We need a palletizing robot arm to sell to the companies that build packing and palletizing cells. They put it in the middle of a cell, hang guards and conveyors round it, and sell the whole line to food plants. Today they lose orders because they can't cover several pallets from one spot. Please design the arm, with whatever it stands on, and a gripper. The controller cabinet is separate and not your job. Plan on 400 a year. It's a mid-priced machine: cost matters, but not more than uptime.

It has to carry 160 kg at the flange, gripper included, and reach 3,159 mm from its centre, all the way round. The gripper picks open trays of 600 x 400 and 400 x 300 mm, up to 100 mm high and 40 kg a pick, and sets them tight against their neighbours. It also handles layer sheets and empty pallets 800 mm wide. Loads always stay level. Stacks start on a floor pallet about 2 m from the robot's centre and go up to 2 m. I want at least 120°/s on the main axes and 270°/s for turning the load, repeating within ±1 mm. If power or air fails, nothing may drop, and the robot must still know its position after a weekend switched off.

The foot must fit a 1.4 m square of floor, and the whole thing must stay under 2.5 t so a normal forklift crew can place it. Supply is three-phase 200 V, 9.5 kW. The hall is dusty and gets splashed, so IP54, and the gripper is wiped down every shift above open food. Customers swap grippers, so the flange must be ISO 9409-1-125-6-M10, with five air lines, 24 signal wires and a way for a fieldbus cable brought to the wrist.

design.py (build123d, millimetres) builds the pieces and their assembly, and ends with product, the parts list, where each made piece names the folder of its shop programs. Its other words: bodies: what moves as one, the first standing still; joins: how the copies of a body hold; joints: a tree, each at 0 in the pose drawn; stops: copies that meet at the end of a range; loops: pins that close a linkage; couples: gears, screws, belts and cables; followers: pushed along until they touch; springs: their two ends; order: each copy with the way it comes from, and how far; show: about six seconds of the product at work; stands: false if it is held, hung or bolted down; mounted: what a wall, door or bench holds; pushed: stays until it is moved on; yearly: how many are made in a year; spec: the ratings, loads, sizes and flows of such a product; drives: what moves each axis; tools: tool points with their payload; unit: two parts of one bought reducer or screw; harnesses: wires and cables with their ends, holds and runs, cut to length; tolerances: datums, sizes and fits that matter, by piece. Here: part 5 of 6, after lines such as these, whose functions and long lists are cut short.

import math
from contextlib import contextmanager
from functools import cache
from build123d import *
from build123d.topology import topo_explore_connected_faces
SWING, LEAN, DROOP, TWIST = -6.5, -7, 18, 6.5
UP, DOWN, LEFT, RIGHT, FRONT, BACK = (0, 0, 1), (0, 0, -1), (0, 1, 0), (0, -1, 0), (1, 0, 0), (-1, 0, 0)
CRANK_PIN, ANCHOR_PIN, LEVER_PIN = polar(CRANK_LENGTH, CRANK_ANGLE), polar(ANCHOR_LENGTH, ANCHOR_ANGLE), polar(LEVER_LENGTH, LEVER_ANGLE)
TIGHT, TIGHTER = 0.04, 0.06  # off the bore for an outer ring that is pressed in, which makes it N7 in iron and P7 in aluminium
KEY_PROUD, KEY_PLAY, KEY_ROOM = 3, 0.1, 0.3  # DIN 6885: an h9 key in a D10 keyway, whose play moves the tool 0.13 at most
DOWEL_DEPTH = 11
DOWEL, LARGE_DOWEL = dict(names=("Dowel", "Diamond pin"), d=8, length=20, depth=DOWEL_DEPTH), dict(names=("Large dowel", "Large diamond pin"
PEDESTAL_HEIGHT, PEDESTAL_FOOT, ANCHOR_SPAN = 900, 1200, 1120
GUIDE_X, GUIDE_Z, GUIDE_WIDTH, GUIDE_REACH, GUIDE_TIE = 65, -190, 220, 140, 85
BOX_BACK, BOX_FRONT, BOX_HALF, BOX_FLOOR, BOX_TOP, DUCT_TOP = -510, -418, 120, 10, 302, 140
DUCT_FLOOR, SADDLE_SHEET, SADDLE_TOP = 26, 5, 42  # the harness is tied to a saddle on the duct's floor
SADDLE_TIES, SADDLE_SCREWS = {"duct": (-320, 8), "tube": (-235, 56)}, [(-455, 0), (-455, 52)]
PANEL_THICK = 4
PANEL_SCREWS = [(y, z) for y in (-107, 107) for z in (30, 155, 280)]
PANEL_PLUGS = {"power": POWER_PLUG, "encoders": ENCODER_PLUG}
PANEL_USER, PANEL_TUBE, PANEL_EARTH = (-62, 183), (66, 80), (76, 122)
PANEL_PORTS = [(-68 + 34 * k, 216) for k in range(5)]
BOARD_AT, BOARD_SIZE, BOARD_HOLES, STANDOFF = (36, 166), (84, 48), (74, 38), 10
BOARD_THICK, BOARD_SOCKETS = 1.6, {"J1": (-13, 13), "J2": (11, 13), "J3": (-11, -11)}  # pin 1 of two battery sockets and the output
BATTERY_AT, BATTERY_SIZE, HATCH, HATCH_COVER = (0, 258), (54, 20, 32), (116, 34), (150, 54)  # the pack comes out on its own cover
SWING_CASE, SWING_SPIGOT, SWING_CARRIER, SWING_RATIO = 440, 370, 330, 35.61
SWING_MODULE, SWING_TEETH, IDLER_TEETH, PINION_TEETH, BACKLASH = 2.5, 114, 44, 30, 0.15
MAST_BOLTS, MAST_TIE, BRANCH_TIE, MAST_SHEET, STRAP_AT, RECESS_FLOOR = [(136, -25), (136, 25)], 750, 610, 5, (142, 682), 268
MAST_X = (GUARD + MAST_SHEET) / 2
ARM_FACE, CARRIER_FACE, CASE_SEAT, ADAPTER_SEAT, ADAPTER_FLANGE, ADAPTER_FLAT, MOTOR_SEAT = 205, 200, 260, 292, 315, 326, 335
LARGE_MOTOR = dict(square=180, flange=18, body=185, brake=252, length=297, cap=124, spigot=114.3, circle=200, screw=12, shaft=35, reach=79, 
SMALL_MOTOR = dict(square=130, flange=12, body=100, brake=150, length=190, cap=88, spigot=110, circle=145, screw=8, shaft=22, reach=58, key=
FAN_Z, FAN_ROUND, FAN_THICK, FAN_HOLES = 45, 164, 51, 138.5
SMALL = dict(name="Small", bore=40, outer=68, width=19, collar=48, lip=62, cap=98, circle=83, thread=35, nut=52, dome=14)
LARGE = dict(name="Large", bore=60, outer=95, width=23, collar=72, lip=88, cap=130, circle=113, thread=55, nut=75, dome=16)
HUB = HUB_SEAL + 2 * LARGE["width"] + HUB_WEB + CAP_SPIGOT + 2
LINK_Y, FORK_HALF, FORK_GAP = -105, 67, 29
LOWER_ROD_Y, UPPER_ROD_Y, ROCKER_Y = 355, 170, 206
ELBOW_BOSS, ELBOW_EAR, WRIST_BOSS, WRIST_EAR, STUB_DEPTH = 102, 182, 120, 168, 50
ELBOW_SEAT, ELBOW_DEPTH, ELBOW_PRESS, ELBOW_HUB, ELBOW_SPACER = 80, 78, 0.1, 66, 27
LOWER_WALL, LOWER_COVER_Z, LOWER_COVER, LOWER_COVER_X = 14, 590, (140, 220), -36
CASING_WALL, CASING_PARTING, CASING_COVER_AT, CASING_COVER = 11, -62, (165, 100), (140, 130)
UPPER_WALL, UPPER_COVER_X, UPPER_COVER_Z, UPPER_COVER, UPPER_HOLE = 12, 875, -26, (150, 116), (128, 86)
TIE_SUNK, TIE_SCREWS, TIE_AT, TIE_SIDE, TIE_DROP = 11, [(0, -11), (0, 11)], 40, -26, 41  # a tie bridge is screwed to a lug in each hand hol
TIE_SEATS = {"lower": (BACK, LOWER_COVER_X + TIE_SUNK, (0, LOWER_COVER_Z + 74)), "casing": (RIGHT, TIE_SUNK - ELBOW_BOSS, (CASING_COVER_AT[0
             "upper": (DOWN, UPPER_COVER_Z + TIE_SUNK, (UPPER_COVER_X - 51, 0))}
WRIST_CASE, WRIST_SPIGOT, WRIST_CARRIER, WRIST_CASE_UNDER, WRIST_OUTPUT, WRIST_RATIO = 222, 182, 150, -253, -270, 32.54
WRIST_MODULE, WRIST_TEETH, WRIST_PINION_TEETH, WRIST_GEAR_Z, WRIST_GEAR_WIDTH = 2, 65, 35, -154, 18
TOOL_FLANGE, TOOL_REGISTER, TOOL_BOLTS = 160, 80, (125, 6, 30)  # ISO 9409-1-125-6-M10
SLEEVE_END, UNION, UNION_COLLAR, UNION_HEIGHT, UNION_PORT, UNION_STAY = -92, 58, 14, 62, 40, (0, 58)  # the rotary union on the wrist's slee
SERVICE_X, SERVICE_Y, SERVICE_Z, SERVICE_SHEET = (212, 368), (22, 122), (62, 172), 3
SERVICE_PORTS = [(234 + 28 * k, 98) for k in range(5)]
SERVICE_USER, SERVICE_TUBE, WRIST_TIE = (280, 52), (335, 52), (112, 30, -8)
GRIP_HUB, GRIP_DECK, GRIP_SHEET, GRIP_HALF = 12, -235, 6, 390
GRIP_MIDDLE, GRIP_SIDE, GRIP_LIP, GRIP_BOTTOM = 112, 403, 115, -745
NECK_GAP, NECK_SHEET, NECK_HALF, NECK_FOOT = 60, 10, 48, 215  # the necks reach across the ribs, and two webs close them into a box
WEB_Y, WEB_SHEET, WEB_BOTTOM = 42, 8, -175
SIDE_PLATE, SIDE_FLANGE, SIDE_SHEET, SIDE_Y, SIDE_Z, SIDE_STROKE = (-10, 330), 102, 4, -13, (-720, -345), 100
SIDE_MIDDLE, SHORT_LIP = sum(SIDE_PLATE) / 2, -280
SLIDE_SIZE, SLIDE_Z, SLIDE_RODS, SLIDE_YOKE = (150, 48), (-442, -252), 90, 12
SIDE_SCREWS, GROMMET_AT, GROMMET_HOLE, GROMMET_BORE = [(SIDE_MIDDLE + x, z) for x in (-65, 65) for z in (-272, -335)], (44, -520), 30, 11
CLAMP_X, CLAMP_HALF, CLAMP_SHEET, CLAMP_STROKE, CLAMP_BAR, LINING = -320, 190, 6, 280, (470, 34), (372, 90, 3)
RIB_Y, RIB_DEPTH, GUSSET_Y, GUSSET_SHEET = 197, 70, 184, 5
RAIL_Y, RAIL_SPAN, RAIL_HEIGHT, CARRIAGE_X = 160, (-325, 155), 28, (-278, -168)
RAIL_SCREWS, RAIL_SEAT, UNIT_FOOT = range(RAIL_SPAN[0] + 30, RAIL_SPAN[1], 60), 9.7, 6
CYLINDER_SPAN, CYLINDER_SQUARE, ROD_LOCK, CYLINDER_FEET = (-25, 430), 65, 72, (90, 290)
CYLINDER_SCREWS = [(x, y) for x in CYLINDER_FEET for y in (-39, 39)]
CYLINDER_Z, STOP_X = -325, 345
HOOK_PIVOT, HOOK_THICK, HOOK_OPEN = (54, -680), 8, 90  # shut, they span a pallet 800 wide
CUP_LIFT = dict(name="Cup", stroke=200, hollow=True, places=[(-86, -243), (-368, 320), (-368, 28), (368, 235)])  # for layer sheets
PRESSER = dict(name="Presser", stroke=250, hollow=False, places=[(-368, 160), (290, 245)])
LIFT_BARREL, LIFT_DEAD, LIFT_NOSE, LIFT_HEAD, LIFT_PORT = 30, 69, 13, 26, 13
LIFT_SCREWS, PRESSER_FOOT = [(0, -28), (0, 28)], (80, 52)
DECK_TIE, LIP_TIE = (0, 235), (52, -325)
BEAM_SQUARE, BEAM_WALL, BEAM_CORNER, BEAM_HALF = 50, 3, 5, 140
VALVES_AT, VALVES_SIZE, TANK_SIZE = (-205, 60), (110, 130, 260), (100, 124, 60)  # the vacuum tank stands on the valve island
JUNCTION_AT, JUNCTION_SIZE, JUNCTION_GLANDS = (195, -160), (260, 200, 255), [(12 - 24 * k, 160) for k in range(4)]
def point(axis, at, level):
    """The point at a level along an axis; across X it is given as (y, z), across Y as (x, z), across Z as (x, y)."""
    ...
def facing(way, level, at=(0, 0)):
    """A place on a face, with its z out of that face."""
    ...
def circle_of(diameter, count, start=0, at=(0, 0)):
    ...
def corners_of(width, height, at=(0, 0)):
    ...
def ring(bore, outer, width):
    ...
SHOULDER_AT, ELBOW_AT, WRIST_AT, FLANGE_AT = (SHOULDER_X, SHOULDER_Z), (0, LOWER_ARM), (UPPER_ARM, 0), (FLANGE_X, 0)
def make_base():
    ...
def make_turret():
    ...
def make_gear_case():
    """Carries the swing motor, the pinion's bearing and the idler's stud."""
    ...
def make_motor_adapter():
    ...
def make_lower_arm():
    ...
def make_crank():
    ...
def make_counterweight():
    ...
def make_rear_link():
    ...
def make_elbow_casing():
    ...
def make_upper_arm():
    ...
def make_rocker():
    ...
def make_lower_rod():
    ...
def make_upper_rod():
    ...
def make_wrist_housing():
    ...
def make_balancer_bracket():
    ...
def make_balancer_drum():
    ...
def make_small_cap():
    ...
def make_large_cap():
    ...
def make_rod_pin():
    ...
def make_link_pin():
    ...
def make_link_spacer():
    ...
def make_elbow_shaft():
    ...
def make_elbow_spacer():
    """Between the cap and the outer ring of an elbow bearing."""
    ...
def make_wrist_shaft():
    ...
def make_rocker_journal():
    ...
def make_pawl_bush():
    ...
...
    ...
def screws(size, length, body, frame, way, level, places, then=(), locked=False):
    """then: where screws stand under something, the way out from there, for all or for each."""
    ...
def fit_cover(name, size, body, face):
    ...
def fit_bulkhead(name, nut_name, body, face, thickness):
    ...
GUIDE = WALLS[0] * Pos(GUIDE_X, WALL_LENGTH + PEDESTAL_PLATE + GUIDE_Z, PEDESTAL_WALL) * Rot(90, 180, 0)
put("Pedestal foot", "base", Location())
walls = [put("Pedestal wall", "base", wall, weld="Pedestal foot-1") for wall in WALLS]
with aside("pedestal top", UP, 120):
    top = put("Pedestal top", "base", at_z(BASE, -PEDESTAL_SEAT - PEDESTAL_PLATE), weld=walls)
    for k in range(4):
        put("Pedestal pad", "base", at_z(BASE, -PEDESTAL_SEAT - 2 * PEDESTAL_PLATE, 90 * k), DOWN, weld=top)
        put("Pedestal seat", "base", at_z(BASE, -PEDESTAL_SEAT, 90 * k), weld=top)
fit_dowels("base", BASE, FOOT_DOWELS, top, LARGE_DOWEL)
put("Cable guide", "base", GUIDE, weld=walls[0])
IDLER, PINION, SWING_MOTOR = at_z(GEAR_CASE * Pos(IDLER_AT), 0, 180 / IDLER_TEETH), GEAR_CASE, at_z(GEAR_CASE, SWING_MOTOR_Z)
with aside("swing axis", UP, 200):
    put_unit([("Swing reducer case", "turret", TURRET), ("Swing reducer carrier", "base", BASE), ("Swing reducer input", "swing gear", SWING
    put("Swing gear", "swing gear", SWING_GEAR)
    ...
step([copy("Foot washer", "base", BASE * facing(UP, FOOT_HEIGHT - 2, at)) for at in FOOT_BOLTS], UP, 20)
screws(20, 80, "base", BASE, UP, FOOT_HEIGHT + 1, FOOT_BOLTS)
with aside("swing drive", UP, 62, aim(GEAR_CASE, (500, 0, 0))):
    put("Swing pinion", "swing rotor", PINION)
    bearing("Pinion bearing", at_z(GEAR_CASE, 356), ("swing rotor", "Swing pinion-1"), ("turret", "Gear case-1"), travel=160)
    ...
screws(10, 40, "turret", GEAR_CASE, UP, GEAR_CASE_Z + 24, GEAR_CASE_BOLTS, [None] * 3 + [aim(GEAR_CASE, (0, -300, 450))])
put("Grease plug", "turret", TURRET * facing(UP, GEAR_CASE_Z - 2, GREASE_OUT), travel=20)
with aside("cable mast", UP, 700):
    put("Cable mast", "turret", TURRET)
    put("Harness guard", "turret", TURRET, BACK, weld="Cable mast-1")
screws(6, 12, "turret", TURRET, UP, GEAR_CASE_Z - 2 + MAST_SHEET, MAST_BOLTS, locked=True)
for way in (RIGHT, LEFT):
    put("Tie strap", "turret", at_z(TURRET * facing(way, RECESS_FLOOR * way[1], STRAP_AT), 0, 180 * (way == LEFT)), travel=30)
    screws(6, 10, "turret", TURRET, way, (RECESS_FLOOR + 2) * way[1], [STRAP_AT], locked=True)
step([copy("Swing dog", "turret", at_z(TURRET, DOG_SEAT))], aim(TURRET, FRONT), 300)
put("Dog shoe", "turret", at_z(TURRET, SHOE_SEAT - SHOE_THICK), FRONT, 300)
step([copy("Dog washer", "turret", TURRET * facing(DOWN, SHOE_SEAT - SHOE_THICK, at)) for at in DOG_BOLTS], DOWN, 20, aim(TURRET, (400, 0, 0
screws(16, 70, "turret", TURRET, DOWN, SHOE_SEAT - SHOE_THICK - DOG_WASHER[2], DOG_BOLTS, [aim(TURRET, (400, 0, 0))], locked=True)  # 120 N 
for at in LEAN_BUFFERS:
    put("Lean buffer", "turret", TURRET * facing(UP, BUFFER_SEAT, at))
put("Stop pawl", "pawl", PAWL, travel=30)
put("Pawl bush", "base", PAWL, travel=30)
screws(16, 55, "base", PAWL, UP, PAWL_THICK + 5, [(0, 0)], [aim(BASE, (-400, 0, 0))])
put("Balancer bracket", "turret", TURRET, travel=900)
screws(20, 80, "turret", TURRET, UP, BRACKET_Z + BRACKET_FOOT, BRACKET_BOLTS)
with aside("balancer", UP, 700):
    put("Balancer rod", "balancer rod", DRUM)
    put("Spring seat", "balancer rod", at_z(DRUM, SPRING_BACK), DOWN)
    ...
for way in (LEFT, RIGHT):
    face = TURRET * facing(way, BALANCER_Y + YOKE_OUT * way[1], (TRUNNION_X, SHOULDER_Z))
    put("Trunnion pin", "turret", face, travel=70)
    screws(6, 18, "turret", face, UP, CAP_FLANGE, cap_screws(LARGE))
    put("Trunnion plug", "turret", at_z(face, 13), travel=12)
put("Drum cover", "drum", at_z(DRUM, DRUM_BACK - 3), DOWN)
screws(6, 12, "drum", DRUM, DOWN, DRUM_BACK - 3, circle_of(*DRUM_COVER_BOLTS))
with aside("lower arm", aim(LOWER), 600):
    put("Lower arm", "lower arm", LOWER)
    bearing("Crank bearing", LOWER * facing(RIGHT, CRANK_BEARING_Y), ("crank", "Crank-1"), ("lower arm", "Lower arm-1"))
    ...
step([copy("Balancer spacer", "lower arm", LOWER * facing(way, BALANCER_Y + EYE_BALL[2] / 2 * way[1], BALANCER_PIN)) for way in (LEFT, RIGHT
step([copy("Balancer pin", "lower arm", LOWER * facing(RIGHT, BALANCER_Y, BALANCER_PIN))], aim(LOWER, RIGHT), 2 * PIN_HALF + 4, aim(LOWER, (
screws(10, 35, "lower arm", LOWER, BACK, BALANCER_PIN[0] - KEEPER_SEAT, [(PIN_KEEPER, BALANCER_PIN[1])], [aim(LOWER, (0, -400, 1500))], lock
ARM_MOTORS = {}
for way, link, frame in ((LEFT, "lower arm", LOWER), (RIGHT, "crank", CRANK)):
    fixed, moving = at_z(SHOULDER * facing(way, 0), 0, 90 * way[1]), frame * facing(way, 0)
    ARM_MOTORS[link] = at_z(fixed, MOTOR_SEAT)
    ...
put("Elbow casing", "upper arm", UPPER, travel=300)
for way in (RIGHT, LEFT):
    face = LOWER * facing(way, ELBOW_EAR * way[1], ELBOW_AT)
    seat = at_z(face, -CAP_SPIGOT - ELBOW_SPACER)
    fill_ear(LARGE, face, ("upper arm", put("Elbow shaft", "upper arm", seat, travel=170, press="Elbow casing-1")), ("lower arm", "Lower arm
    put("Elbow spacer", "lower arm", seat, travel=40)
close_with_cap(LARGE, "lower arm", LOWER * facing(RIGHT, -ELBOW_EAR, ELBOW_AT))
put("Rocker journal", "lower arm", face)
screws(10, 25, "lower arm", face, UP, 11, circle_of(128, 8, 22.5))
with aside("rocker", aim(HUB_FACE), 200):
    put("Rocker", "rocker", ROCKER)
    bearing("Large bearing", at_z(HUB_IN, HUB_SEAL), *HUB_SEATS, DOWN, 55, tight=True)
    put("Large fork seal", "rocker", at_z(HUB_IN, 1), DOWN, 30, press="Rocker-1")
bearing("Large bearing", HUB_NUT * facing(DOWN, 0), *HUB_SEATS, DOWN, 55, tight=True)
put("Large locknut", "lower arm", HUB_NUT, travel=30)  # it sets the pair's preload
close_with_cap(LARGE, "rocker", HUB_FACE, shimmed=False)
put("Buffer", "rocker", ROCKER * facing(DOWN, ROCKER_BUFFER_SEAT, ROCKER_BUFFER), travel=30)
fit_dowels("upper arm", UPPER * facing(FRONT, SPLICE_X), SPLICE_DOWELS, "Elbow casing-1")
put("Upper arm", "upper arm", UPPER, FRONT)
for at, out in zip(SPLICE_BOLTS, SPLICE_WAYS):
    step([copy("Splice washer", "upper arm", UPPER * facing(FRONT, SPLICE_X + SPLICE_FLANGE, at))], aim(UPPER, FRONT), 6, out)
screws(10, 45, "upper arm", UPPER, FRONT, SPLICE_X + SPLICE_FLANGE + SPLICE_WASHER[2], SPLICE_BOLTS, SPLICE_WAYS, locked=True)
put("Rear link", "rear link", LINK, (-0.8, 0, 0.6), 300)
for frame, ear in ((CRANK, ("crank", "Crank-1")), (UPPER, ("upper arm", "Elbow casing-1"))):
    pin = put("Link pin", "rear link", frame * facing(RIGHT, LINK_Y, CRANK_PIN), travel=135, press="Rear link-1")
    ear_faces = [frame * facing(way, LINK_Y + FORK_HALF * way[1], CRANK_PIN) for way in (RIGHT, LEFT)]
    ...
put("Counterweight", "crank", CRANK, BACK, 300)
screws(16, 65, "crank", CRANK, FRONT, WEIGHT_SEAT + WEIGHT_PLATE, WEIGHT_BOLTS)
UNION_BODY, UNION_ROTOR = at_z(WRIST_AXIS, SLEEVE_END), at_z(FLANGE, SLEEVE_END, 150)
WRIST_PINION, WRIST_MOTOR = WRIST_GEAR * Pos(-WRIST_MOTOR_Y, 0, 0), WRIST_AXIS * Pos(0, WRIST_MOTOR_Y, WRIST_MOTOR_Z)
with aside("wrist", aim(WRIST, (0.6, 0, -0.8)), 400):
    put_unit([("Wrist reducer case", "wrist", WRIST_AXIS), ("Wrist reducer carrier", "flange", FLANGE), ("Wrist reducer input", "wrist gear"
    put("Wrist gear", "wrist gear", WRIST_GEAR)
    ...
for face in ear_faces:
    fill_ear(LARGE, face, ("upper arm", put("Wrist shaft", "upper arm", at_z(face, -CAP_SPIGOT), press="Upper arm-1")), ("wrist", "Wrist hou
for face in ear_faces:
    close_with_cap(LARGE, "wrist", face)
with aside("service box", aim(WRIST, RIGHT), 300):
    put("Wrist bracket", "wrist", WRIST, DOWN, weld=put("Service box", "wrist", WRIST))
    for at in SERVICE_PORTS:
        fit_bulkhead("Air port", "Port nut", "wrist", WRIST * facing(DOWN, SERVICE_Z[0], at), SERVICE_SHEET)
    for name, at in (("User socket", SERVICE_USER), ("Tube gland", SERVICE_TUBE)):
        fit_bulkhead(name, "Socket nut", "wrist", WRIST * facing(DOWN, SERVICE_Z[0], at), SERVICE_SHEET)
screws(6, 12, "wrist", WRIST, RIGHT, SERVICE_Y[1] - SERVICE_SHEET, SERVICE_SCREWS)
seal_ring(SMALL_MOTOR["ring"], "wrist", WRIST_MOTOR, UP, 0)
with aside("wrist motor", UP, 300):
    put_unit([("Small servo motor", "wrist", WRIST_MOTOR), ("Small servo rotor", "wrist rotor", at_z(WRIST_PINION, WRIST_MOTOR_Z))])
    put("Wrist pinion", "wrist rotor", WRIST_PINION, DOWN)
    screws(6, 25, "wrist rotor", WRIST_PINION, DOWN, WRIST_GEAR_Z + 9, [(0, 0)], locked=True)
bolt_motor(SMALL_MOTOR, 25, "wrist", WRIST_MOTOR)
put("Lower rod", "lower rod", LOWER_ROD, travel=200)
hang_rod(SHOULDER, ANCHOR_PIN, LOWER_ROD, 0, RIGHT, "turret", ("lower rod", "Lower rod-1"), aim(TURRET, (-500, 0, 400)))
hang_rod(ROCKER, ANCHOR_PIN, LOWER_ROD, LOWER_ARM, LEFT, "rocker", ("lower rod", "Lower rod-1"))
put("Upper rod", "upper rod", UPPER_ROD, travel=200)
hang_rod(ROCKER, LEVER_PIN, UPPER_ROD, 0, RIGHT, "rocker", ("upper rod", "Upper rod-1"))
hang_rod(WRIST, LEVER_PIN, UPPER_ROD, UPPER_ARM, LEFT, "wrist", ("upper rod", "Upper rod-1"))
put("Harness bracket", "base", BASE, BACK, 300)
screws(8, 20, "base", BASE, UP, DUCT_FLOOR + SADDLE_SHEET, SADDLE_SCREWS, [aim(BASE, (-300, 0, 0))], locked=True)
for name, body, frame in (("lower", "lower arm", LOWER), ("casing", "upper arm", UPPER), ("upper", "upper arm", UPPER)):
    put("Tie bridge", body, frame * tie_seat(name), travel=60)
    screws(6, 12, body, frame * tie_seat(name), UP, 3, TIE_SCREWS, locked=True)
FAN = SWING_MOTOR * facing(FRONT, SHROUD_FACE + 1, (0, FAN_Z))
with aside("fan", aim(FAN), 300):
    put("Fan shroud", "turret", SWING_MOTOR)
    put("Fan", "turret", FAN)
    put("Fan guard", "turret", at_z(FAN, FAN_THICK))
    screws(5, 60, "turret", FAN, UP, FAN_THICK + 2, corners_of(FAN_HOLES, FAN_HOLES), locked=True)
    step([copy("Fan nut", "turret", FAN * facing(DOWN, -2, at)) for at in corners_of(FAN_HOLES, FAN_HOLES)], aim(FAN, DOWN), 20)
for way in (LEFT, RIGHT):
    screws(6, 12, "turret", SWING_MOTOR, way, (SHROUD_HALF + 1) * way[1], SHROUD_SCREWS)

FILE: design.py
# covers
COVERS = {"Lower arm cover": (LOWER_COVER, "lower arm", LOWER * facing(BACK, LOWER_COVER_X, (0, LOWER_COVER_Z))),
          "Casing cover": (CASING_COVER, "upper arm", UPPER * facing(RIGHT, -ELBOW_BOSS, CASING_COVER_AT)),
          "Upper arm cover": (UPPER_COVER, "upper arm", UPPER * facing(DOWN, UPPER_COVER_Z, (UPPER_COVER_X, 0)))}
for name, seat in COVERS.items():
    fit_cover(name, *seat)
step([copy("Service lid", "wrist", WRIST)], aim(WRIST, RIGHT), 45, [0, 0, 500])
screws(3, 6, "wrist", WRIST, UP, SERVICE_Z[1], SERVICE_LID_SCREWS)

# connector plate; its z points into the box
PANEL = BASE * facing(FRONT, BOX_BACK - PANEL_THICK)
BOARD, BATTERY = PANEL * facing(UP, PANEL_THICK + STANDOFF, BOARD_AT), PANEL * facing(UP, 0, BATTERY_AT)
with aside("connector plate", aim(PANEL, DOWN), 300):
    put("Connector plate", "base", PANEL)
    for plug in PANEL_PLUGS.values():
        put(plug["socket"], "base", PANEL * facing(DOWN, 0, plug["at"]))
    screws(4, 8, "base", PANEL, DOWN, -4, SOCKET_SCREWS)
    for at in PANEL_PORTS:
        fit_bulkhead("Air port", "Port nut", "base", PANEL * facing(DOWN, 0, at), PANEL_THICK)
    fit_bulkhead("User socket", "Socket nut", "base", PANEL * facing(DOWN, 0, PANEL_USER), PANEL_THICK)
    fit_bulkhead("Tube gland", "Socket nut", "base", PANEL * facing(DOWN, 0, PANEL_TUBE), PANEL_THICK)
    put("Earth stud", "base", PANEL * facing(DOWN, 0, PANEL_EARTH), travel=20)
    put("Nut M6", "base", PANEL * facing(UP, PANEL_THICK + 1, PANEL_EARTH), travel=20)  # over the ring terminal
    step([copy("Standoff", "base", BOARD * facing(UP, -STANDOFF, at)) for at in corners_of(*BOARD_HOLES)], aim(PANEL), 20)
    put("Battery board", "base", BOARD)
    screws(3, 6, "base", BOARD, UP, BOARD_THICK, corners_of(*BOARD_HOLES))
screws(6, 12, "base", PANEL, DOWN, 0, PANEL_SCREWS)
with aside("battery", aim(PANEL, DOWN), 60):
    put("Battery cover", "base", at_z(BATTERY, -PANEL_THICK))
    put("Battery pack", "base", BATTERY)
    put("Battery clip", "base", BATTERY)
    screws(4, 5, "base", BATTERY, UP, 1, CLIP_SCREWS)
screws(4, 8, "base", BATTERY, DOWN, -PANEL_THICK, HATCH_SCREWS)
for plug in PANEL_PLUGS.values():
    put(plug["hood"], "base", PANEL * facing(DOWN, 0, plug["at"]), snap=plug["socket"] + "-1")  # the socket's sprung levers are swung over the hood's pegs by hand

# gripper: the frame is TIG welded
SIDES = {"right hook": TOOL * Pos(0, GRIP_MIDDLE - GRIP_SIDE, 0), "left hook": TOOL * Pos(sum(SIDE_PLATE), GRIP_MIDDLE + GRIP_SIDE, 0) * Rot(0, 0, 180)}
ACTUATORS = {hook: TOOL * facing(FRONT, SIDE_PLATE[0] + SIDE_SHEET / 2, (GRIP_MIDDLE + side * (GRIP_SIDE - HOOK_PIVOT[0]), HOOK_PIVOT[1])) for hook, side in zip(SIDES, (-1, 1))}
HOOKS = {hook: at_z(face, -12 - HOOK_THICK / 2) * Rot(0, turn, 0) * Pos(0, 0, -HOOK_THICK / 2) for (hook, face), turn in zip(ACTUATORS.items(), (0, 180))}
LIFTS = {f"{lift['name'].lower()} {k}": (lift, at_z(TOOL * Pos(at), GRIP_DECK, lift_turn(at))) for lift in (CUP_LIFT, PRESSER) for k, at in enumerate(lift["places"], 1)}


def weld_gussets(name, body, x, y, z, turn, seams):
    """A pair, with the pieces that each is welded to."""
    for side, seam in zip((-1, 1), seams):
        put(name, body, at_z(TOOL * facing(RIGHT, side * y, (x, z)) * Rot(0, turn, 0), -GUSSET_SHEET / 2), FRONT, weld=seam)


put("Tool dowel", "flange", TOOL * facing(DOWN, DOWEL_DEPTH, (TOOL_BOLTS[0] / 2, 0)), travel=30, press="Tool flange-1")

with aside("gripper frame", DOWN, 100):
    deck = put("Gripper deck", "flange", TOOL)
    necks = [put("Gripper neck", "flange", TOOL * facing(FRONT, x), LEFT, weld=deck) for x in (-NECK_GAP / 2 - NECK_SHEET, NECK_GAP / 2)]
    webs = [put("Neck web", "flange", TOOL * facing(RIGHT, y + WEB_SHEET / 2), LEFT, 200, weld=necks) for y in (-WEB_Y, WEB_Y)]
    put("Gripper hub", "flange", TOOL, weld=necks + webs)
    for x in (-320, 360):
        tube = put("Gripper beam", "flange", TOOL * Pos(x, -30, GRIP_DECK + 25), weld=deck)
        for way in (LEFT, RIGHT):
            put("Beam cap", "flange", TOOL * Pos(x, -30, GRIP_DECK + 25) * facing(way, BEAM_HALF * way[1]), weld=[tube, deck])
    ribs = [put("Deck rib", "flange", TOOL * facing(RIGHT, side * RIB_Y + GRIP_SHEET / 2, (0, DECK_UNDERSIDE)), RIGHT, weld=deck) for side in (-1, 1)]
    for side, rib in zip((-1, 1), ribs):
        put("Rail bed", "flange", at_z(TOOL * facing(DOWN, DECK_UNDERSIDE, (sum(RAIL_SPAN) / 2, side * RAIL_Y)), 0, 180 * (side > 0)), weld=[deck, rib])
    jaw = put("Fixed jaw", "flange", TOOL * facing(FRONT, STOP_X - CLAMP_SHEET / 2), RIGHT, weld=[deck, *ribs])
    weld_gussets("Jaw gusset", "flange", STOP_X + CLAMP_SHEET / 2, RIB_FACE - GUSSET_SHEET / 2, DECK_UNDERSIDE, 0, [[deck, jaw, rib] for rib in ribs])
    put("Jaw lining", "flange", TOOL * facing(BACK, STOP_X - CLAMP_SHEET / 2, LINING_AT), glue=jaw)
    for body, (lift, place) in LIFTS.items():
        put_unit([(f"{lift['name']} cylinder", "flange", place), (f"{lift['name']} piston rod", body, place)], travel=620)
        screws(6, 12, "flange", place, UP, UNIT_FOOT, LIFT_SCREWS)
screws(10, 25, "flange", TOOL, DOWN, -GRIP_HUB, circle_of(*TOOL_BOLTS))
for y in (-RAIL_Y, RAIL_Y):
    put("Profile rail", "flange", TOOL * Pos(0, y, RAIL_Z), DOWN)
    screws(4, 18, "flange", TOOL, DOWN, RAIL_Z - RAIL_SEAT, [(x, y) for x in RAIL_SCREWS])
    step([copy("Rail carriage", "jaw", TOOL * Pos(x, y, RAIL_Z)) for x in CARRIAGE_X], aim(TOOL, FRONT), 470, aim(TOOL, (0, 0, -700)))
put_unit([("Clamp cylinder", "flange", TOOL), ("Clamp piston rod", "jaw", TOOL)], BACK, 100, aim(TOOL, (0, -40, -700)))
screws(6, 12, "flange", TOOL, DOWN, DECK_UNDERSIDE - UNIT_FOOT, CYLINDER_SCREWS)
with aside("clamp jaw", DOWN, 700, aside={"Clamp piston rod-1": aim(TOOL, (CLAMP_STROKE / 2, 0, 0))}):  # with the rod drawn in
    jaw = put("Clamp jaw", "jaw", TOOL)
    weld_gussets("Clamp gusset", "jaw", CLAMP_X - CLAMP_SHEET / 2, GUSSET_Y, JAW_BEND, 180, [jaw, jaw])
    weld_gussets("Clamp knee", "jaw", CLAMP_X + CLAMP_SHEET / 2, GUSSET_Y, JAW_TOP - CLAMP_SHEET, 0, [jaw, jaw])
    for y in (-RAIL_Y, RAIL_Y):
        put("Carriage pad", "jaw", TOOL * Pos(sum(CARRIAGE_X) / 2, y, JAW_TOP), weld=jaw)
    put("Jaw lining", "jaw", TOOL * facing(FRONT, CLAMP_X + CLAMP_SHEET / 2, LINING_AT), glue=jaw)
screws(4, 18, "jaw", TOOL, DOWN, JAW_TOP - CLAMP_SHEET, CARRIAGE_SCREWS, [aim(TOOL, (200, 0, -700))])
screws(12, 25, "jaw", TOOL, BACK, CLAMP_X - CLAMP_SHEET / 2, [(0, CYLINDER_Z)], locked=True)
for hook, side in SIDES.items():
    face, body = ACTUATORS[hook], f"{hook} lift"
    put_unit([("Hook lift cylinder", "flange", side), ("Hook lift yoke", body, side)], DOWN, 700)
    screws(6, 16, "flange", side, RIGHT, -GRIP_SHEET / 2, SIDE_SCREWS, locked=True)
    with aside(f"{hook} plate", DOWN, 300):
        put("Side shelf", body, at_z(side, SHELF_Z - GRIP_SHEET), LEFT, weld=put("Side plate", body, side))
    screws(6, 16, body, side, DOWN, SHELF_Z - GRIP_SHEET, SHELF_SCREWS, locked=True)
    put_unit([("Hook actuator", body, face), ("Hook actuator shaft", hook, face)], travel=40)
    screws(6, 12, body, face, DOWN, -SIDE_SHEET, corners_of(50, 50))
    step([copy("Pallet hook", hook, HOOKS[hook])], aim(face, DOWN), 30)
    put("Hook washer", hook, face * facing(DOWN, -12 - HOOK_THICK), travel=20)
    screws(6, 12, hook, face, DOWN, -13.6 - HOOK_THICK, [(0, 0)], locked=True)
put("Grommet", "right hook lift", SIDES["right hook"] * facing(BACK, SIDE_PLATE[0] + SIDE_SHEET / 2, GROMMET_AT), travel=30)
for body, (lift, place) in LIFTS.items():
    put("Suction cup" if lift is CUP_LIFT else "Presser foot", body, at_z(place, lift_tip(lift)), DOWN)
for name, at, size in (("Valve island", VALVES_AT, VALVES_SIZE), ("Junction box", JUNCTION_AT, JUNCTION_SIZE)):
    put(name, "flange", TOOL * facing(UP, GRIP_DECK, at), RIGHT if at[1] < 0 else LEFT, 400)
    screws(6, 12, "flange", TOOL, UP, GRIP_DECK + UNIT_FOOT, foot_screws(size, at), [None] * 4)


# ================================================================ wiring
# The controller stands in a cabinet of its own (three-phase 200 V, 9.5 kVA) and is left out. Its stop buttons and gate switches
# work through two monitored channels on the contactors, which cut the drives and the brake supply, so that all brakes close.
#   280 V link, four servo amplifiers   swing, lower arm, upper arm: 33.6 A rated, 84 A peak; wrist: 10.1 A and 28 A   power socket
#   24 V, 6 A, brake board              three brakes of 1.1 A, one of 0.4 A, and the fan, 1 A                         power socket
#   5 V, 1 A, encoder interface         four absolute encoders with motor temperature, on RS-485; fan failure         encoder socket
#   3.6 V pack, battery board           the encoders' turn counters; its voltage is reported                          encoder socket
#   24 V, 2 A, field supply             the gripper's module, with valves and position sensors                        user sockets
#   6 bar                               five lines to the wrist, of which the first feeds the valve island            air ports
# Inside the robot the motors' cores are fine-stranded PTFE wires, and all signal cables are screened. Through the swing they lie loose and greased,
# without sleeve or ties, and twist 280 degrees a metre; the thickest screened cable bears 295. The fieldbus tube is left out of the mast's tie,
# and twists on its whole way from the base to the lower arm. The leads to the connector plate are long enough to draw it out by 75.
# The gripper's air and signals cross the flange's axis in a rotary union, so that nothing twists there.
def end(on, by, frame, at, out, **words):
    return {"on": on, "by": by, "at": spot(frame, at), "out": aim(frame, out), **{word: aim(frame, value) if word in ("exit", "row") else value for word, value in words.items()}}


def hold(tie, frame, at, along):
    return {**({"tie": tie} if tie else {}), "at": spot(frame, at), "along": aim(frame, along)}


def led(frame, *points):
    return [spot(frame, at) for at in points]


def hose(start, finish, outer=8, bore=5, colour="white"):
    return {"kind": f"{colour} PU hose {outer}x{bore}", "d": outer, "from": start, "to": finish}


def sleeved(*via, cover="sleeve"):
    return {"via": list(via), "cover": cover}


MOTORS = {"S": ("Large servo motor-1", LARGE_MOTOR, SWING_MOTOR, LEFT), "L": ("Large servo motor-2", LARGE_MOTOR, ARM_MOTORS["lower arm"], DOWN),
          "U": ("Large servo motor-3", LARGE_MOTOR, ARM_MOTORS["crank"], DOWN), "T": ("Small servo motor-1", SMALL_MOTOR, WRIST_MOTOR, LEFT)}
# Power pins 1 to 12 are the 40 A modules, 13 to 20 the 16 A one, 21 to 32 the 10 A one, and 33 is the frame's earth.
INSERTS = {"power": ("heavy-duty 33", 40), "encoders": ("heavy-duty 42", 10)}
ARM = {
    "name": "Arm", "after": "@fan",
    "ends": {
        **{name: end(plug["socket"] + "-1", INSERTS[name][0], PANEL, (*plug["at"], 14), UP, row=LEFT, amps=INSERTS[name][1]) for name, plug in PANEL_PLUGS.items()},
        "earth": end("Earth stud-1", "ring M6", PANEL, (*PANEL_EARTH, PANEL_THICK), BACK, row=UP),
        "battery": {"board": "Battery board-1", "ref": "J3"},
        "fan": end("Fan-1", "lead", FAN, (FAN_ROUND / 2 - 2, 50, 20), FRONT, row=LEFT, pitch=3),
        "user in": end("User socket-2", "mould", PANEL, (*PANEL_USER, 16), UP, fitted_in_place=True),
        "user out": end("User socket-1", "M23 24", WRIST, (*SERVICE_USER, SERVICE_Z[0] + 16), UP, exit=BACK),
        "tube in": end("Tube gland-2", "fitting", PANEL, (*PANEL_TUBE, 16), UP),
        "tube out": end("Tube gland-1", "fitting", WRIST, (*SERVICE_TUBE, SERVICE_Z[0] + 16), UP),
    },
    "holds": {
        **{name: hold("Harness bracket-1", BASE, (*at, SADDLE_TOP + rise), FRONT) for (name, at), rise in zip(SADDLE_TIES.items(), (19.5, 8))},
        "mast": hold("Cable mast-1", TURRET, (MAST_X - 22, 0, MAST_TIE), UP),
        "branch": hold("Cable mast-1", TURRET, (MAST_X - 2, 46, BRANCH_TIE), DOWN),
        **{name: hold(f"Tie strap-{k + 1}", PLACES["Tie strap"][k], (0, -94.5 + 3 * k, 36), UP) for k, name in enumerate(("right", "left"))},
        **{name: hold(f"Tie bridge-{k + 1}", PLACES["Tie bridge"][k], (TIE_AT, TIE_SIDE + 19, -TIE_DROP), FRONT if k else BACK) for k, name in enumerate(TIE_SEATS)},
        "wrist": hold("Wrist bracket-1", WRIST, WRIST_TIE, FRONT),
    },
    "runs": [
        ["power", 290, *led(BASE, (-455, -66, 100), (-415, -70, 60)), "duct"], ["encoders", 265, *led(BASE, (-455, 0, 110), (-410, -20, 60)), "duct"],
        ["earth", 310, *led(BASE, (-485, 35, 128), (-445, 30, 125), (-410, 20, 95)), "duct"],
        sleeved("battery", 300, *led(BASE, (-460, 40, 185), (-445, 20, 150), (-430, 20, 105)), "duct"),
        ["user in", 330, *led(BASE, (-455, -70, 180), (-462, -50, 125), (-440, -55, 70), (-390, -50, 70)), "duct"],
        ["duct", 985, *led(BASE, (-130, 0, 58), (-20, 8, 105), (4, 12, 220), (4, 12, 380), (12, 10, 540)), "mast"],
        ["tube in", 340, *led(BASE, (-415, 25, 100), (-365, -15, 112), (-305, 30, 90)), "tube", 1840, *led(BASE, (-150, 48, 54), (-58, 20, 125), (-32, 0, 250), (-26, -12, 450)),
         *led(TURRET, (5, -32, 660), (60, -58, 790), (200, -58, 875)), *led(LOWER, (25, -52, 120), (35, -40, 300)), "lower"],
        sleeved("mast", 575, *led(TURRET, (72, -14, 820), (132, -40, 750), (140, -110, 625), (150, -250, 600)), "right"),
        sleeved("mast", 295, *led(TURRET, (31, 36, 810), (42, 68, 745)), "branch", 350, *led(TURRET, (60, 90, 545), (125, 200, 575)), "left"),
        sleeved("right", 405, *led(TURRET, (145, -390, 615), (100, -430, 720)), "S power", cover="conduit 14"),
        sleeved("right", 485, *led(TURRET, (130, -375, 640), (80, -392, 780)), "S encoder"),
        sleeved("right", 235, *led(TURRET, (130, -390, 590)), "fan"),
        sleeved("right", 335, *led(TURRET, (180, -375, 615), (250, -440, 695)), "U power", cover="conduit 14"),
        sleeved("right", 400, *led(TURRET, (175, -400, 605), (240, -510, 715)), "U encoder"),
        sleeved("left", 335, *led(TURRET, (180, 375, 615), (250, 440, 695)), "L power", cover="conduit 14"),
        sleeved("left", 400, *led(TURRET, (175, 400, 605), (240, 510, 715)), "L encoder"),
        sleeved("mast", 940, *led(TURRET, (76, 3, 850), (200, 10, 880)), *led(LOWER, (25, 20, 120), (45, 35, 300)), "lower"),
        sleeved("lower", 950, *led(LOWER, (25, 0, 950), (15, 0, 1130)), *led(UPPER, (-20, 0, 10), (40, -15, 100)), "casing"),
        sleeved("casing", 708, *led(UPPER, (480, -25, 75)), "upper"),
        sleeved("upper", 690, *led(UPPER, (1200, 0, 15), (1390, 15, -5)), "wrist"),
        sleeved("wrist", 240, *led(WRIST, (160, 42, 45), (175, 48, 100)), "user out"),
        ["wrist", 365, *led(WRIST, (178, 50, 50), (215, 60, 128), (290, 55, 145)), "tube out"],
        sleeved("wrist", 345, *led(WRIST, (210, -15, 10), (340, -15, 40)), "T power", cover="conduit 7"),
        sleeved("wrist", 345, *led(WRIST, (210, -15, 30), (325, -15, 85)), "T encoder"),
    ],
    "wires": [["PE", "power.33", "earth.1", "10 mm2 PTFE flex green-yellow"], ["FAN+", "power.29", "fan.1", "0.5 mm2 flex red", 1], ["FAN-", "power.30", "fan.2", "0.5 mm2 flex blue", 1], ["FAN OK", "encoders.21", "fan.3", "0.25 mm2 flex yellow", 0.01],
              ["BATSENSE", "battery.9", "encoders.22", "0.25 mm2 flex violet", 0.001], ["GND", "battery.10", "encoders.23", "0.25 mm2 flex black", 0.001]],
    "cables": [*({"kind": "6x0.25 screened robot cable", "d": 6.1, "from": "user in", "to": "user out", "amps": 1} for _ in range(4)), hose("tube in", "tube out", 15, 12, "black")],
}
for k, (axis, (motor_copy, motor, face, leaving)) in enumerate(MOTORS.items()):
    power, encoder = motor_sockets(motor)
    section, amps, brake_amps, plug = (10, 33.6, 1.1, "M40 6") if motor is LARGE_MOTOR else (1.5, 10.1, 0.4, "M23 6")
    ARM["ends"] |= {f"{axis} power": end(motor_copy, plug, face, power, FRONT, exit=leaving, keyed="labels"), f"{axis} encoder": end(motor_copy, "M17 8", face, encoder, FRONT, exit=leaving, keyed="labels")}
    phases = [("U", "black", amps), ("V", "brown", amps), ("W", "grey", amps), ("PE", "green-yellow", 0)]
    ARM["wires"] += [[f"{axis} {net}", f"power.{4 * k + pin}", f"{axis} power.{pin}", f"{section} mm2 PTFE flex {colour}", load] for pin, (net, colour, load) in enumerate(phases, 1)]
    ARM["wires"] += [[f"{axis} {net}", f"power.{20 + 2 * k + pin}", f"{axis} power.{4 + pin}", f"0.5 mm2 PTFE flex {colour}", brake_amps] for pin, net, colour in ((1, "BRAKE+", "red"), (2, "BRAKE-", "blue"))]
    cores = [[net, str(2 * k + pin), str(5 + pin), colour, 0.001] for pin, net, colour in ((1, f"BAT{k + 1}", "orange"), (2, "GND", "black"))]
    ARM["cables"].append({"kind": "2x0.25 screened robot cable", "d": 4.7, "from": "battery", "to": f"{axis} encoder", "cores": cores})  # its screen ends on the plug's shell
    signals = [("+5V", "red", 0.15), ("0V", "black", 0.15), ("DATA+", "green", 0.05), ("DATA-", "yellow", 0.05), ("SCREEN", "grey", 0)]  # the fifth is the screen's drain wire
    cores = [[f"{axis} {net}", str(5 * k + pin), str(pin), colour, load] for pin, (net, colour, load) in enumerate(signals, 1)]
    ARM["cables"].append({"kind": "5x0.25 screened robot cable", "d": 5.6, "from": "encoders", "to": f"{axis} encoder", "cores": cores})
for k, (inlet, outlet) in enumerate(zip(PANEL_PORTS, SERVICE_PORTS), 1):
    ARM["ends"] |= {f"air {k} in": end(f"Air port-{5 + k}", "fitting", PANEL, (*inlet, 16), UP), f"air {k} out": end(f"Air port-{k}", "fitting", WRIST, (*outlet, SERVICE_Z[0] + 16), UP)}
    ARM["runs"] += [[f"air {k} in", 350, *led(BASE, (-460, inlet[0], 225), (-445, inlet[0], 150), (-445, inlet[0], 75), (-390, inlet[0] / 2, 75)), "duct"], ["wrist", 225 + 35 * k, *led(WRIST, (158, 55, 50), (185, 85, 120), (outlet[0] - 25, 96, 122 + 4 * k)), f"air {k} out"]]
    ARM["cables"].append(hose(f"air {k} in", f"air {k} out"))

BATTERY_LEAD = {
    "name": "Battery lead", "after": "Battery board-1",
    "ends": {"pack": end("Battery pack-1", "JST XH 2", BATTERY, (16, -BATTERY_SIZE[1] / 2, 24), RIGHT, row=FRONT), "plug": {"board": "Battery board-1", "ref": "J1"}},
    "runs": [["pack", 170, *led(PANEL, (17, 225, 40), (17, 205, 68)), "plug"]],
    "wires": [["PACK1", "pack.1", "plug.1", "AWG24 red", 0.001], ["GND", "pack.2", "plug.2", "AWG24 black", 0.001]],
}

SUPPLY = {
    "name": "Controller leads",
    "ends": {
        **{name: end(plug["socket"] + "-1", INSERTS[name][0], PANEL, (*plug["at"], -108), DOWN, drawn=plug["hood"] + "-1", amps=INSERTS[name][1]) for name, plug in PANEL_PLUGS.items()},
        "user": end("User socket-2", "M23 24", PANEL, (*PANEL_USER, -20), DOWN),
        "air": end("Air port-6", "fitting", PANEL, (*PANEL_PORTS[0], -14), DOWN),
        "cabinet": {"by": "open", "at": spot(BASE, (-900, -120, 24 - PEDESTAL_HEIGHT)), "out": aim(BASE, FRONT)},
    },
    "holds": {"loop": hold(None, BASE, (-690, -10, -85), (0.75, -0.55, -0.35)), "guide": hold("Cable guide-1", GUIDE, (26 - GUIDE_WIDTH / 2, GUIDE_TIE, 0), DOWN)},
    "runs": [
        ["power", 315, *led(BASE, (-700, -62, 64), (-755, -45, -10)), "loop"], ["encoders", 295, *led(BASE, (-700, 2, 64), (-750, 5, -15)), "loop"],
        ["user", 465, *led(BASE, (-700, -20, 150), (-785, 30, 20)), "loop"], ["air", 555, *led(BASE, (-660, -10, 190), (-765, 25, 80), (-775, 30, -20)), "loop"],
        {"via": ["loop", 270, "guide"], "cover": "ties"},
        {"via": ["guide", 965, *led(BASE, (-560, -140, -450), (-610, -120, -760), (-730, -120, -866)), "cabinet"], "cover": "ties"},
    ],
    "cables": [{"kind": "motor, brake and earth cable, 27 cores", "d": 30, "from": "power", "to": "cabinet", "amps": 33.6}, {"kind": "encoder cable, 24 cores", "d": 19, "from": "encoders", "to": "cabinet", "amps": 0.2},
               {"kind": "24x0.25 cable", "d": 9.9, "from": "user", "to": "cabinet", "amps": 1}, hose("air", "cabinet", 12, 8, "blue")],
}

VALVES, JUNCTION, GROMMET = (PLACES[name][0] for name in ("Valve island", "Junction box", "Grommet"))
TOOL_CABLE = {"kind": "4x0.25 screened robot cable", "d": 5.3, "amps": 1}
UNION_FEED = {
    "name": "Union feed",
    "ends": {"air": end("Air port-1", "fitting", WRIST, (*SERVICE_PORTS[0], SERVICE_Z[0] - 14), DOWN), "user": end("User socket-1", "M23 24", WRIST, (*SERVICE_USER, SERVICE_Z[0] - 20), DOWN, exit=BACK),
             "inlet": end("Rotary union-1", "fitting", UNION_BODY, (0, UNION / 2, UNION_PORT), LEFT), "brushes": end("Rotary union-1", "lead", UNION_BODY, (-UNION / 2, 0, UNION_PORT - 14), BACK)},
    "runs": [["air", 140, "inlet"], ["user", 235, *led(WRIST_AXIS, (-60, 60, -25), (-95, 30, -60)), "brushes"]],
    "cables": [hose("air", "inlet", colour="blue"), {**TOOL_CABLE, "from": "user", "to": "brushes"}],
}
TOOL_FEED = {
    "name": "Gripper feed", "after": "@wrist housing",
    "ends": {"outlet": end("Rotary union rotor-1", "fitting", FLANGE, (-7, 0, SLEEVE_END), DOWN), "rings": end("Rotary union rotor-1", "lead", FLANGE, (9, 0, SLEEVE_END), DOWN),
             "valves": end("Valve island-1", "fitting", VALVES, (0, VALVES_SIZE[1] / 2, 60), LEFT), "module": end("Junction box-1", "M12 5", JUNCTION, (-30, JUNCTION_SIZE[1] / 2, 60), LEFT)},
    "holds": {"deck": hold("Gripper deck-1", TOOL, (*DECK_TIE, GRIP_DECK + 5), LEFT)},
    "runs": [*[[start, 650, *led(TOOL, (x, 0, 0), (x, 0, -160), (x, 70, -215)), "deck"] for start, x in (("outlet", -6), ("rings", 6))],
             ["deck", 400, *led(TOOL, (-40, 310, -215), (-170, 260, -185)), "valves"], ["deck", 490, *led(TOOL, (50, 305, -215), (150, 200, -185)), "module"]],
    "cables": [hose("outlet", "valves", colour="blue"), {**TOOL_CABLE, "from": "rings", "to": "module"}],
}


def gripper_lines(name, *lines, tie=None, loop=None):
    """Hoses and sensor cables on the gripper, each as (end, length, points, end) and, past a tie, a second length.

    A loop is (length, point, grommet): the lines go on together from the tie to a grommet that moves."""
    harness = {"name": name, "ends": {}, "holds": {"tie": tie} if tie else {}, "runs": [], "cables": []}
    if loop:
        harness["holds"]["grommet"] = loop[2]
        harness["runs"].append({"via": ["tie", loop[0], spot(TOOL, loop[1]), "grommet"], "cover": "ties"})
    for k, (start, length, points, finish, *rest) in enumerate(lines, 1):
        a, b = f"from {k}", f"to {k}"
        harness["ends"] |= {a: start, b: finish}
        harness["runs"].append([a, length, *led(TOOL, *points), "tie" if tie else b])
        if tie:
            harness["runs"].append(["grommet" if loop else "tie", *rest, b])
        harness["cables"].append(hose(a, b, 6, 4) if start["by"] == "fitting" else {"kind": "grey flex sensor cable", "d": 4.5, "from": a, "to": b, "amps": 0.3})
    return harness


def valve_port(side, x, z):
    return end("Valve island-1", "fitting", VALVES, (x, side[1] * VALVES_SIZE[1] / 2, z), side)


def module_port(side, along, z):
    return end("Junction box-1", "M8 4", JUNCTION, (-JUNCTION_SIZE[0] / 2, along, z) if side == BACK else (along, JUNCTION_SIZE[1] / 2, z), side, keyed="labels")


def lift_lines(body, side, column, lengths, *points):
    """The hoses from a column of ports on the valve island to a lift's head: down, up and, for a cup, vacuum."""
    (lift, place), lines = LIFTS[body], []
    for k, (length, port) in enumerate(zip(lengths, (-LIFT_PORT, LIFT_PORT, 0))):
        start = end("Valve island-1", "fitting", VALVES, (side[0] * VALVES_SIZE[0] / 2, column, 150 + 20 * k), side)
        finish = end(f"{lift['name']} cylinder-{body[-1]}", "fitting", place, (0, port, LIFT_HEAD), UP)
        lines.append((start, length, [(x, y, z + 14 * k) for x, y, z in points], finish))
    return gripper_lines(body.capitalize(), *lines)


def actuator_port(k, z, by="fitting"):
    return end(f"Hook actuator-{k + 1}", by, list(ACTUATORS.values())[k], (0, 35, z), LEFT)


def slide_port(k, row):
    """On the rear face of a hook's lift."""
    way = (BACK, FRONT)[k]
    return end(f"Hook lift cylinder-{k + 1}", "fitting", list(SIDES.values())[k], (SIDE_MIDDLE + way[0] * SLIDE_SIZE[0] / 2, SLIDE_AT[1] + 10, -300 - 30 * row), way)


def cylinder_port(x, by="fitting"):
    return end("Clamp cylinder-1", by, TOOL, (x, CYLINDER_SQUARE / 2, CYLINDER_Z + 20 * (by == "lead")), LEFT)


HARNESSES = [
    ARM, BATTERY_LEAD, SUPPLY, UNION_FEED, TOOL_FEED,
    lift_lines("cup 1", BACK, -45, (505, 510, 530), (-310, -40, -85), (-220, -190, -85), (-110, -240, -125)),
    lift_lines("cup 2", BACK, 45, (340, 365, 370), (-320, 150, -70), (-362, 280, -115)),
    lift_lines("cup 3", BACK, -15, (205, 220, 235), (-345, 32, -115)),
    lift_lines("cup 4", FRONT, 20, (640, 670, 675), (0, 120, -85), (200, 150, -90), (335, 158, -120)),
    lift_lines("presser 1", BACK, 15, (220, 245), (-345, 115, -110)),
    lift_lines("presser 2", FRONT, 48, (590, 605), (0, 180, -85), (180, 235, -90), (290, 248, -120)),

    gripper_lines("Clamp lock", (valve_port(LEFT, 40, 30), 575, [(-120, 175, -180), (0, 160, -150), (115, 105, -200), (115, 85, -275), (65, 78, -320)], cylinder_port(CYLINDER_SPAN[0] + ROD_LOCK - 12))),
    gripper_lines("Clamp shuts", (valve_port(LEFT, 40, 55), 620, [(-120, 180, -160), (0, 175, -140), (130, 120, -190), (145, 100, -280), (90, 85, -335)], cylinder_port(CYLINDER_SPAN[0] + ROD_LOCK + 15))),
    gripper_lines("Clamp opens", (valve_port(LEFT, 40, 80), 795, [(-115, 175, -140), (0, 160, -125), (200, 145, -190), (380, 135, -205), (420, 100, -280)], cylinder_port(CYLINDER_SPAN[1] - 15))),
    gripper_lines("Clamp sensor", (module_port(LEFT, 45, 40), 280, [(255, 100, -235)], cylinder_port(STOP_X - 45, "lead"))),
    gripper_lines("Valve cable", (module_port(BACK, 20, 120), 265, [(-40, -125, -115), (-75, -30, -115)], end("Valve island-1", "M8 4", VALVES, (VALVES_SIZE[0] / 2, -40, 120), FRONT))),
    gripper_lines("Right hook", *[(valve_port(RIGHT, 12 + 24 * k, 110), 570, [(-160 + 15 * k, -200, -150), (-130 + 15 * k, -325, -240), (-115, -280, -320)], actuator_port(0, 30 + 24 * k), 150 + 10 * k) for k in (0, 1)],
                  (module_port(BACK, -70, 80), 380, [(-20, -260, -160), (-60, -325, -240), (-100, -280, -320)], actuator_port(0, 78, "lead"), 170),
                  tie=hold("Cup cylinder-1", LIFTS["cup 1"][1], (-10, 17, -165), DOWN), loop=(215, (-90, -238, -505), {"by": "Grommet-1", **hold(None, GROMMET, (0, 0, SIDE_SHEET / 2), DOWN)})),
    gripper_lines("Left hook", *[(valve_port(LEFT, -36 + 36 * k, 110), 635 - 20 * k, [(-190 + 40 * k, 270, -150), (45 + 15 * k, 395, -190), (55, 455, -255)], actuator_port(1, 30 + 24 * k), 405 - 5 * k, spot(TOOL, (60, 390, -520))) for k in (0, 1)],
                  (module_port(LEFT, -80, 110), 640, [(115, 200, -140), (80, 390, -190), (62, 455, -255)], actuator_port(1, 78, "lead"), 400, spot(TOOL, (75, 390, -520))),
                  tie=hold("Gripper deck-1", TOOL, (LIP_TIE[0], GRIP_MIDDLE + GRIP_SIDE - 9.5, LIP_TIE[1]), DOWN)),
    gripper_lines("Right hook lift", *[(valve_port(RIGHT, 12 + 24 * k, 70), 490 + 20 * k, [(-150 + 20 * k, -130, -160), (-30 + 15 * k, -215, -170), (15 - 12 * k, -245, -250)], slide_port(0, k)) for k in (0, 1)]),
    gripper_lines("Left hook lift", *[(valve_port(LEFT, -36 + 36 * k, 140), 630 - 5 * k, [(-190 + 40 * k, 290, -110), (10 + 15 * k, 385, -170), (42 - 10 * k, 415, -260)], slide_port(1, k)) for k in (0, 1)]),
]


def hinge(name, on, moves, place, way=LEFT, limits=None, now=0, **more):
    return {"name": name, "type": "hinge", "on": on, "moves": moves, "at": spot(place), "axis": aim(place, way), **({"range": [limit - now for limit in limits]} if limits else {}), **more}


def lift_unit(body):
    return [f"{LIFTS[body][0]['name']} {part}-{body[-1]}" for part in ("cylinder", "piston rod")]


def lifted(which, share=1):
    return {body: share * lift["stroke"] for body, (lift, _) in LIFTS.items() if lift is which}


def parked(share=1):
    """The pallet hooks, opened and lifted."""
    return {joint: share * travel for hook in SIDES for joint, travel in ((hook, HOOK_OPEN), (f"{hook} lift", SIDE_STROKE))}


def pose(swing, lean, droop, twist):
    return {"swing": swing - SWING, "lower arm": lean - LEAN, "upper arm": droop - DROOP, "flange": twist - TWIST}


EFFICIENCY = 0.85
SWING_OVERALL, WRIST_OVERALL = SWING_RATIO * SWING_TEETH / PINION_TEETH, WRIST_RATIO * WRIST_TEETH / WRIST_PINION_TEETH


def servo(joint, kind, number, ratio, speed, reducer):
    """What the motor gives through its gearing, or the reducer's rated and starting torque if that is less."""
    rated, peak = (min(round(torque * ratio * EFFICIENCY), limit) for torque, limit in zip({"Large": (28.4, 71), "Small": (8.3, 23)}[kind], reducer))
    return {"joint": joint, "by": [f"{kind} servo motor-{number}", f"{kind} servo rotor-{number}"], "rated": rated, "peak": peak, "speed": speed, "brake": True}


def bearing_seats(size, at, *levels, under=0):
    return {"general": "ISO 2768-mK", "features": [{"at": list(point("Y", at, level)), "d": size["outer"] - under, "size": "H7", "ra": 1.6} for level in levels]}


def key_flanks(motor, level, play=0):
    """Half the band of the width, and the symmetry, by DIN 6885."""
    return {"features": [{"at": [(motor["shaft"] + KEY_PROUD) / 2, side * (motor["key"] + play) / 2, level], "place": 0.03} for side in (1, -1)]}


TOLERANCES = {
    "Large servo rotor": key_flanks(LARGE_MOTOR, -LARGE_MOTOR["reach"] / 2),
    "Arm reducer input gear": key_flanks(LARGE_MOTOR, MOTOR_SEAT - LARGE_MOTOR["reach"] / 2, KEY_PLAY),
    "Lower arm": bearing_seats(LARGE, ELBOW_AT, 15 + ELBOW_SPACER - ELBOW_EAR, ELBOW_EAR - ELBOW_SPACER - 15),
    "Wrist housing": bearing_seats(LARGE, (0, 0), 15 - WRIST_EAR, WRIST_EAR - 15),
    "Rocker": bearing_seats(LARGE, (0, 0), ROCKER_Y + 25, ROCKER_Y + HUB - 18, under=TIGHTER),
    **{name: bearing_seats(SMALL, CRANK_PIN, LINK_Y - FORK_HALF + 15, LINK_Y + FORK_HALF - 15) for name in ("Crank", "Elbow casing")},
}

if __name__ == "__main__":
    assembly = Compound(children=[
        PLACES["Pedestal foot"][0] * make_pedestal_foot(),  # Pedestal foot-1
        *[place * make_pedestal_wall() for place in PLACES["Pedestal wall"]],  # Pedestal wall
        PLACES["Pedestal top"][0] * make_pedestal_top(),  # Pedestal top-1
        *[place * make_pedestal_pad() for place in PLACES["Pedestal pad"]],  # Pedestal pad
        *[place * make_pedestal_seat() for place in PLACES["Pedestal seat"]],  # Pedestal seat
        PLACES["Cable guide"][0] * make_cable_guide(),  # Cable guide-1
        PLACES["Swing gear"][0] * make_swing_gear(),  # Swing gear-1
        PLACES["Turret"][0] * make_turret(),  # Turret-1
        PLACES["Swing sleeve"][0] * make_swing_sleeve(),  # Swing sleeve-1
        PLACES["Base"][0] * make_base(),  # Base-1
        PLACES["Swing pinion"][0] * make_swing_pinion(),  # Swing pinion-1
        PLACES["Gear case"][0] * make_gear_case(),  # Gear case-1
        PLACES["Idler stud"][0] * make_idler_stud(),  # Idler stud-1
        PLACES["Idler gear"][0] * make_idler_gear(),  # Idler gear-1
        PLACES["Cable mast"][0] * make_cable_mast(),  # Cable mast-1
        PLACES["Harness guard"][0] * make_harness_guard(),  # Harness guard-1
        *[place * make_tie_strap() for place in PLACES["Tie strap"]],  # Tie strap
        PLACES["Swing dog"][0] * make_swing_dog(),  # Swing dog-1
        PLACES["Dog shoe"][0] * make_dog_shoe(),  # Dog shoe-1
        PLACES["Stop pawl"][0] * make_stop_pawl(),  # Stop pawl-1
        PLACES["Pawl bush"][0] * make_pawl_bush(),  # Pawl bush-1
        PLACES["Balancer bracket"][0] * make_balancer_bracket(),  # Balancer bracket-1
        PLACES["Balancer rod"][0] * make_balancer_rod(),  # Balancer rod-1
        PLACES["Spring seat"][0] * make_spring_seat(),  # Spring seat-1
        PLACES["Inner spring"][0] * make_inner_spring(),  # Inner spring-1
        PLACES["Outer spring"][0] * make_outer_spring(),  # Outer spring-1
        PLACES["Balancer drum"][0] * make_balancer_drum(),  # Balancer drum-1
        PLACES["Balancer lid"][0] * make_balancer_lid(),  # Balancer lid-1
        *[place * make_trunnion_pin() for place in PLACES["Trunnion pin"]],  # Trunnion pin
        PLACES["Drum cover"][0] * make_drum_cover(),  # Drum cover-1
        PLACES["Lower arm"][0] * make_lower_arm(),  # Lower arm-1
        PLACES["Crank"][0] * make_crank(),  # Crank-1
        *[place * make_balancer_spacer() for place in PLACES["Balancer spacer"]],  # Balancer spacer
        PLACES["Balancer pin"][0] * make_balancer_pin(),  # Balancer pin-1
        *[place * make_motor_adapter() for place in PLACES["Motor adapter"]],  # Motor adapter
        PLACES["Elbow casing"][0] * make_elbow_casing(),  # Elbow casing-1
        *[place * make_elbow_shaft() for place in PLACES["Elbow shaft"]],  # Elbow shaft
        *[place * make_elbow_spacer() for place in PLACES["Elbow spacer"]],  # Elbow spacer
        *[place * make_large_cap() for place in PLACES["Large cap"]],  # Large cap
        PLACES["Rocker journal"][0] * make_rocker_journal(),  # Rocker journal-1
        PLACES["Rocker"][0] * make_rocker(),  # Rocker-1
        PLACES["Upper arm"][0] * make_upper_arm(),  # Upper arm-1
        PLACES["Rear link"][0] * make_rear_link(),  # Rear link-1
        *[place * make_link_pin() for place in PLACES["Link pin"]],  # Link pin
        *[place * make_link_spacer() for place in PLACES["Link spacer"]],  # Link spacer
        *[place * make_small_cap() for place in PLACES["Small cap"]],  # Small cap
        PLACES["Counterweight"][0] * make_counterweight(),  # Counterweight-1
        PLACES["Wrist gear"][0] * make_wrist_gear(),  # Wrist gear-1
        PLACES["Wrist sleeve"][0] * make_wrist_sleeve(),  # Wrist sleeve-1
        PLACES["Wrist housing"][0] * make_wrist_housing(),  # Wrist housing-1
        PLACES["Tool flange"][0] * make_tool_flange(),  # Tool flange-1
        *[place * make_wrist_shaft() for place in PLACES["Wrist shaft"]],  # Wrist shaft
        PLACES["Service box"][0] * make_service_box(),  # Service box-1
        PLACES["Wrist bracket"][0] * make_wrist_bracket(),  # Wrist bracket-1
        PLACES["Wrist pinion"][0] * make_wrist_pinion(),  # Wrist pinion-1
        PLACES["Lower rod"][0] * make_lower_rod(),  # Lower rod-1
        *[place * make_rod_pin() for place in PLACES["Rod pin"]],  # Rod pin
        PLACES["Upper rod"][0] * make_upper_rod(),  # Upper rod-1
        PLACES["Fan shroud"][0] * make_fan_shroud(),  # Fan shroud-1
        PLACES["Lower arm cover"][0] * make_lower_arm_cover(),  # Lower arm cover-1
        *[place * make_tie_bridge() for place in PLACES["Tie bridge"]],  # Tie bridge
        PLACES["Casing cover"][0] * make_casing_cover(),  # Casing cover-1
        PLACES["Upper arm cover"][0] * make_upper_arm_cover(),  # Upper arm cover-1
        PLACES["Service lid"][0] * make_service_lid(),  # Service lid-1
        PLACES["Connector plate"][0] * make_connector_plate(),  # Connector plate-1
        PLACES["Harness bracket"][0] * make_harness_bracket(),  # Harness bracket-1
        PLACES["Battery board"][0] * make_battery_board(),  # Battery board-1
        PLACES["Battery cover"][0] * make_battery_cover(),  # Battery cover-1
        PLACES["Battery clip"][0] * make_battery_clip(),  # Battery clip-1
        PLACES["Gripper deck"][0] * make_gripper_deck(),  # Gripper deck-1
        *[place * make_gripper_neck() for place in PLACES["Gripper neck"]],  # Gripper neck
        *[place * make_neck_web() for place in PLACES["Neck web"]],  # Neck web
        PLACES["Gripper hub"][0] * make_gripper_hub(),  # Gripper hub-1
        *[place * make_gripper_beam() for place in PLACES["Gripper beam"]],  # Gripper beam
        *[place * make_beam_cap() for place in PLACES["Beam cap"]],  # Beam cap
        PLACES["Fixed jaw"][0] * make_fixed_jaw(),  # Fixed jaw-1
        *[place * make_jaw_gusset() for place in PLACES["Jaw gusset"]],  # Jaw gusset
        *[place * make_deck_rib() for place in PLACES["Deck rib"]],  # Deck rib
        *[place * make_rail_bed() for place in PLACES["Rail bed"]],  # Rail bed
        PLACES["Clamp jaw"][0] * make_clamp_jaw(),  # Clamp jaw-1
        *[place * make_clamp_gusset() for place in PLACES["Clamp gusset"]],  # Clamp gusset
        *[place * make_clamp_knee() for place in PLACES["Clamp knee"]],  # Clamp knee
        *[place * make_jaw_lining() for place in PLACES["Jaw lining"]],  # Jaw lining
        *[place * make_carriage_pad() for place in PLACES["Carriage pad"]],  # Carriage pad
        *[place * make_side_plate() for place in PLACES["Side plate"]],  # Side plate
        *[place * make_side_shelf() for place in PLACES["Side shelf"]],  # Side shelf
        *[place * make_pallet_hook() for place in PLACES["Pallet hook"]],  # Pallet hook
        *[place * ring(0, 12, 36) for place in PLACES["Large dowel"]],  # Large dowel
        *[place * diamond_pin(LARGE_DOWEL) for place in PLACES["Large diamond pin"]],  # Large diamond pin
        PLACES["Swing reducer case"][0] * swing_case(),  # Swing reducer case-1
        PLACES["Swing reducer carrier"][0] * swing_carrier(),  # Swing reducer carrier-1
        PLACES["Swing reducer input"][0] * swing_input(),  # Swing reducer input-1
        PLACES["Swing gear bearing inner ring"][0] * inner_ring(140, 175, 18),  # Swing gear bearing inner ring-1
        PLACES["Swing gear bearing outer ring"][0] * outer_ring(140, 175, 18),  # Swing gear bearing outer ring-1
        PLACES["O-ring 380"][0] * o_ring(380),  # O-ring 380-1
        PLACES["O-ring 124"][0] * o_ring(124),  # O-ring 124-1
        PLACES["O-ring 200"][0] * o_ring(200),  # O-ring 200-1
        PLACES["Swing seal"][0] * ring(*SEALS["Swing seal"]),  # Swing seal-1
        PLACES["Drain plug"][0] * socket_plug(*PLUGS["Drain plug"]),  # Drain plug-1
        *[place * ring(21, 37, 3) for place in PLACES["Foot washer"]],  # Foot washer
        *[place * ring(0, 8, 20) for place in PLACES["Dowel"]],  # Dowel
        *[place * diamond_pin(DOWEL) for place in PLACES["Diamond pin"]],  # Diamond pin
        PLACES["Pinion bearing inner ring"][0] * inner_ring(55, 90, 18),  # Pinion bearing inner ring-1
        PLACES["Pinion bearing outer ring"][0] * outer_ring(55, 90, 18),  # Pinion bearing outer ring-1
        *[place * o_ring(130) for place in PLACES["O-ring 130"]],  # O-ring 130
        *[place * motor_case(LARGE_MOTOR) for place in PLACES["Large servo motor"]],  # Large servo motor
        *[place * motor_rotor(LARGE_MOTOR) for place in PLACES["Large servo rotor"]],  # Large servo rotor
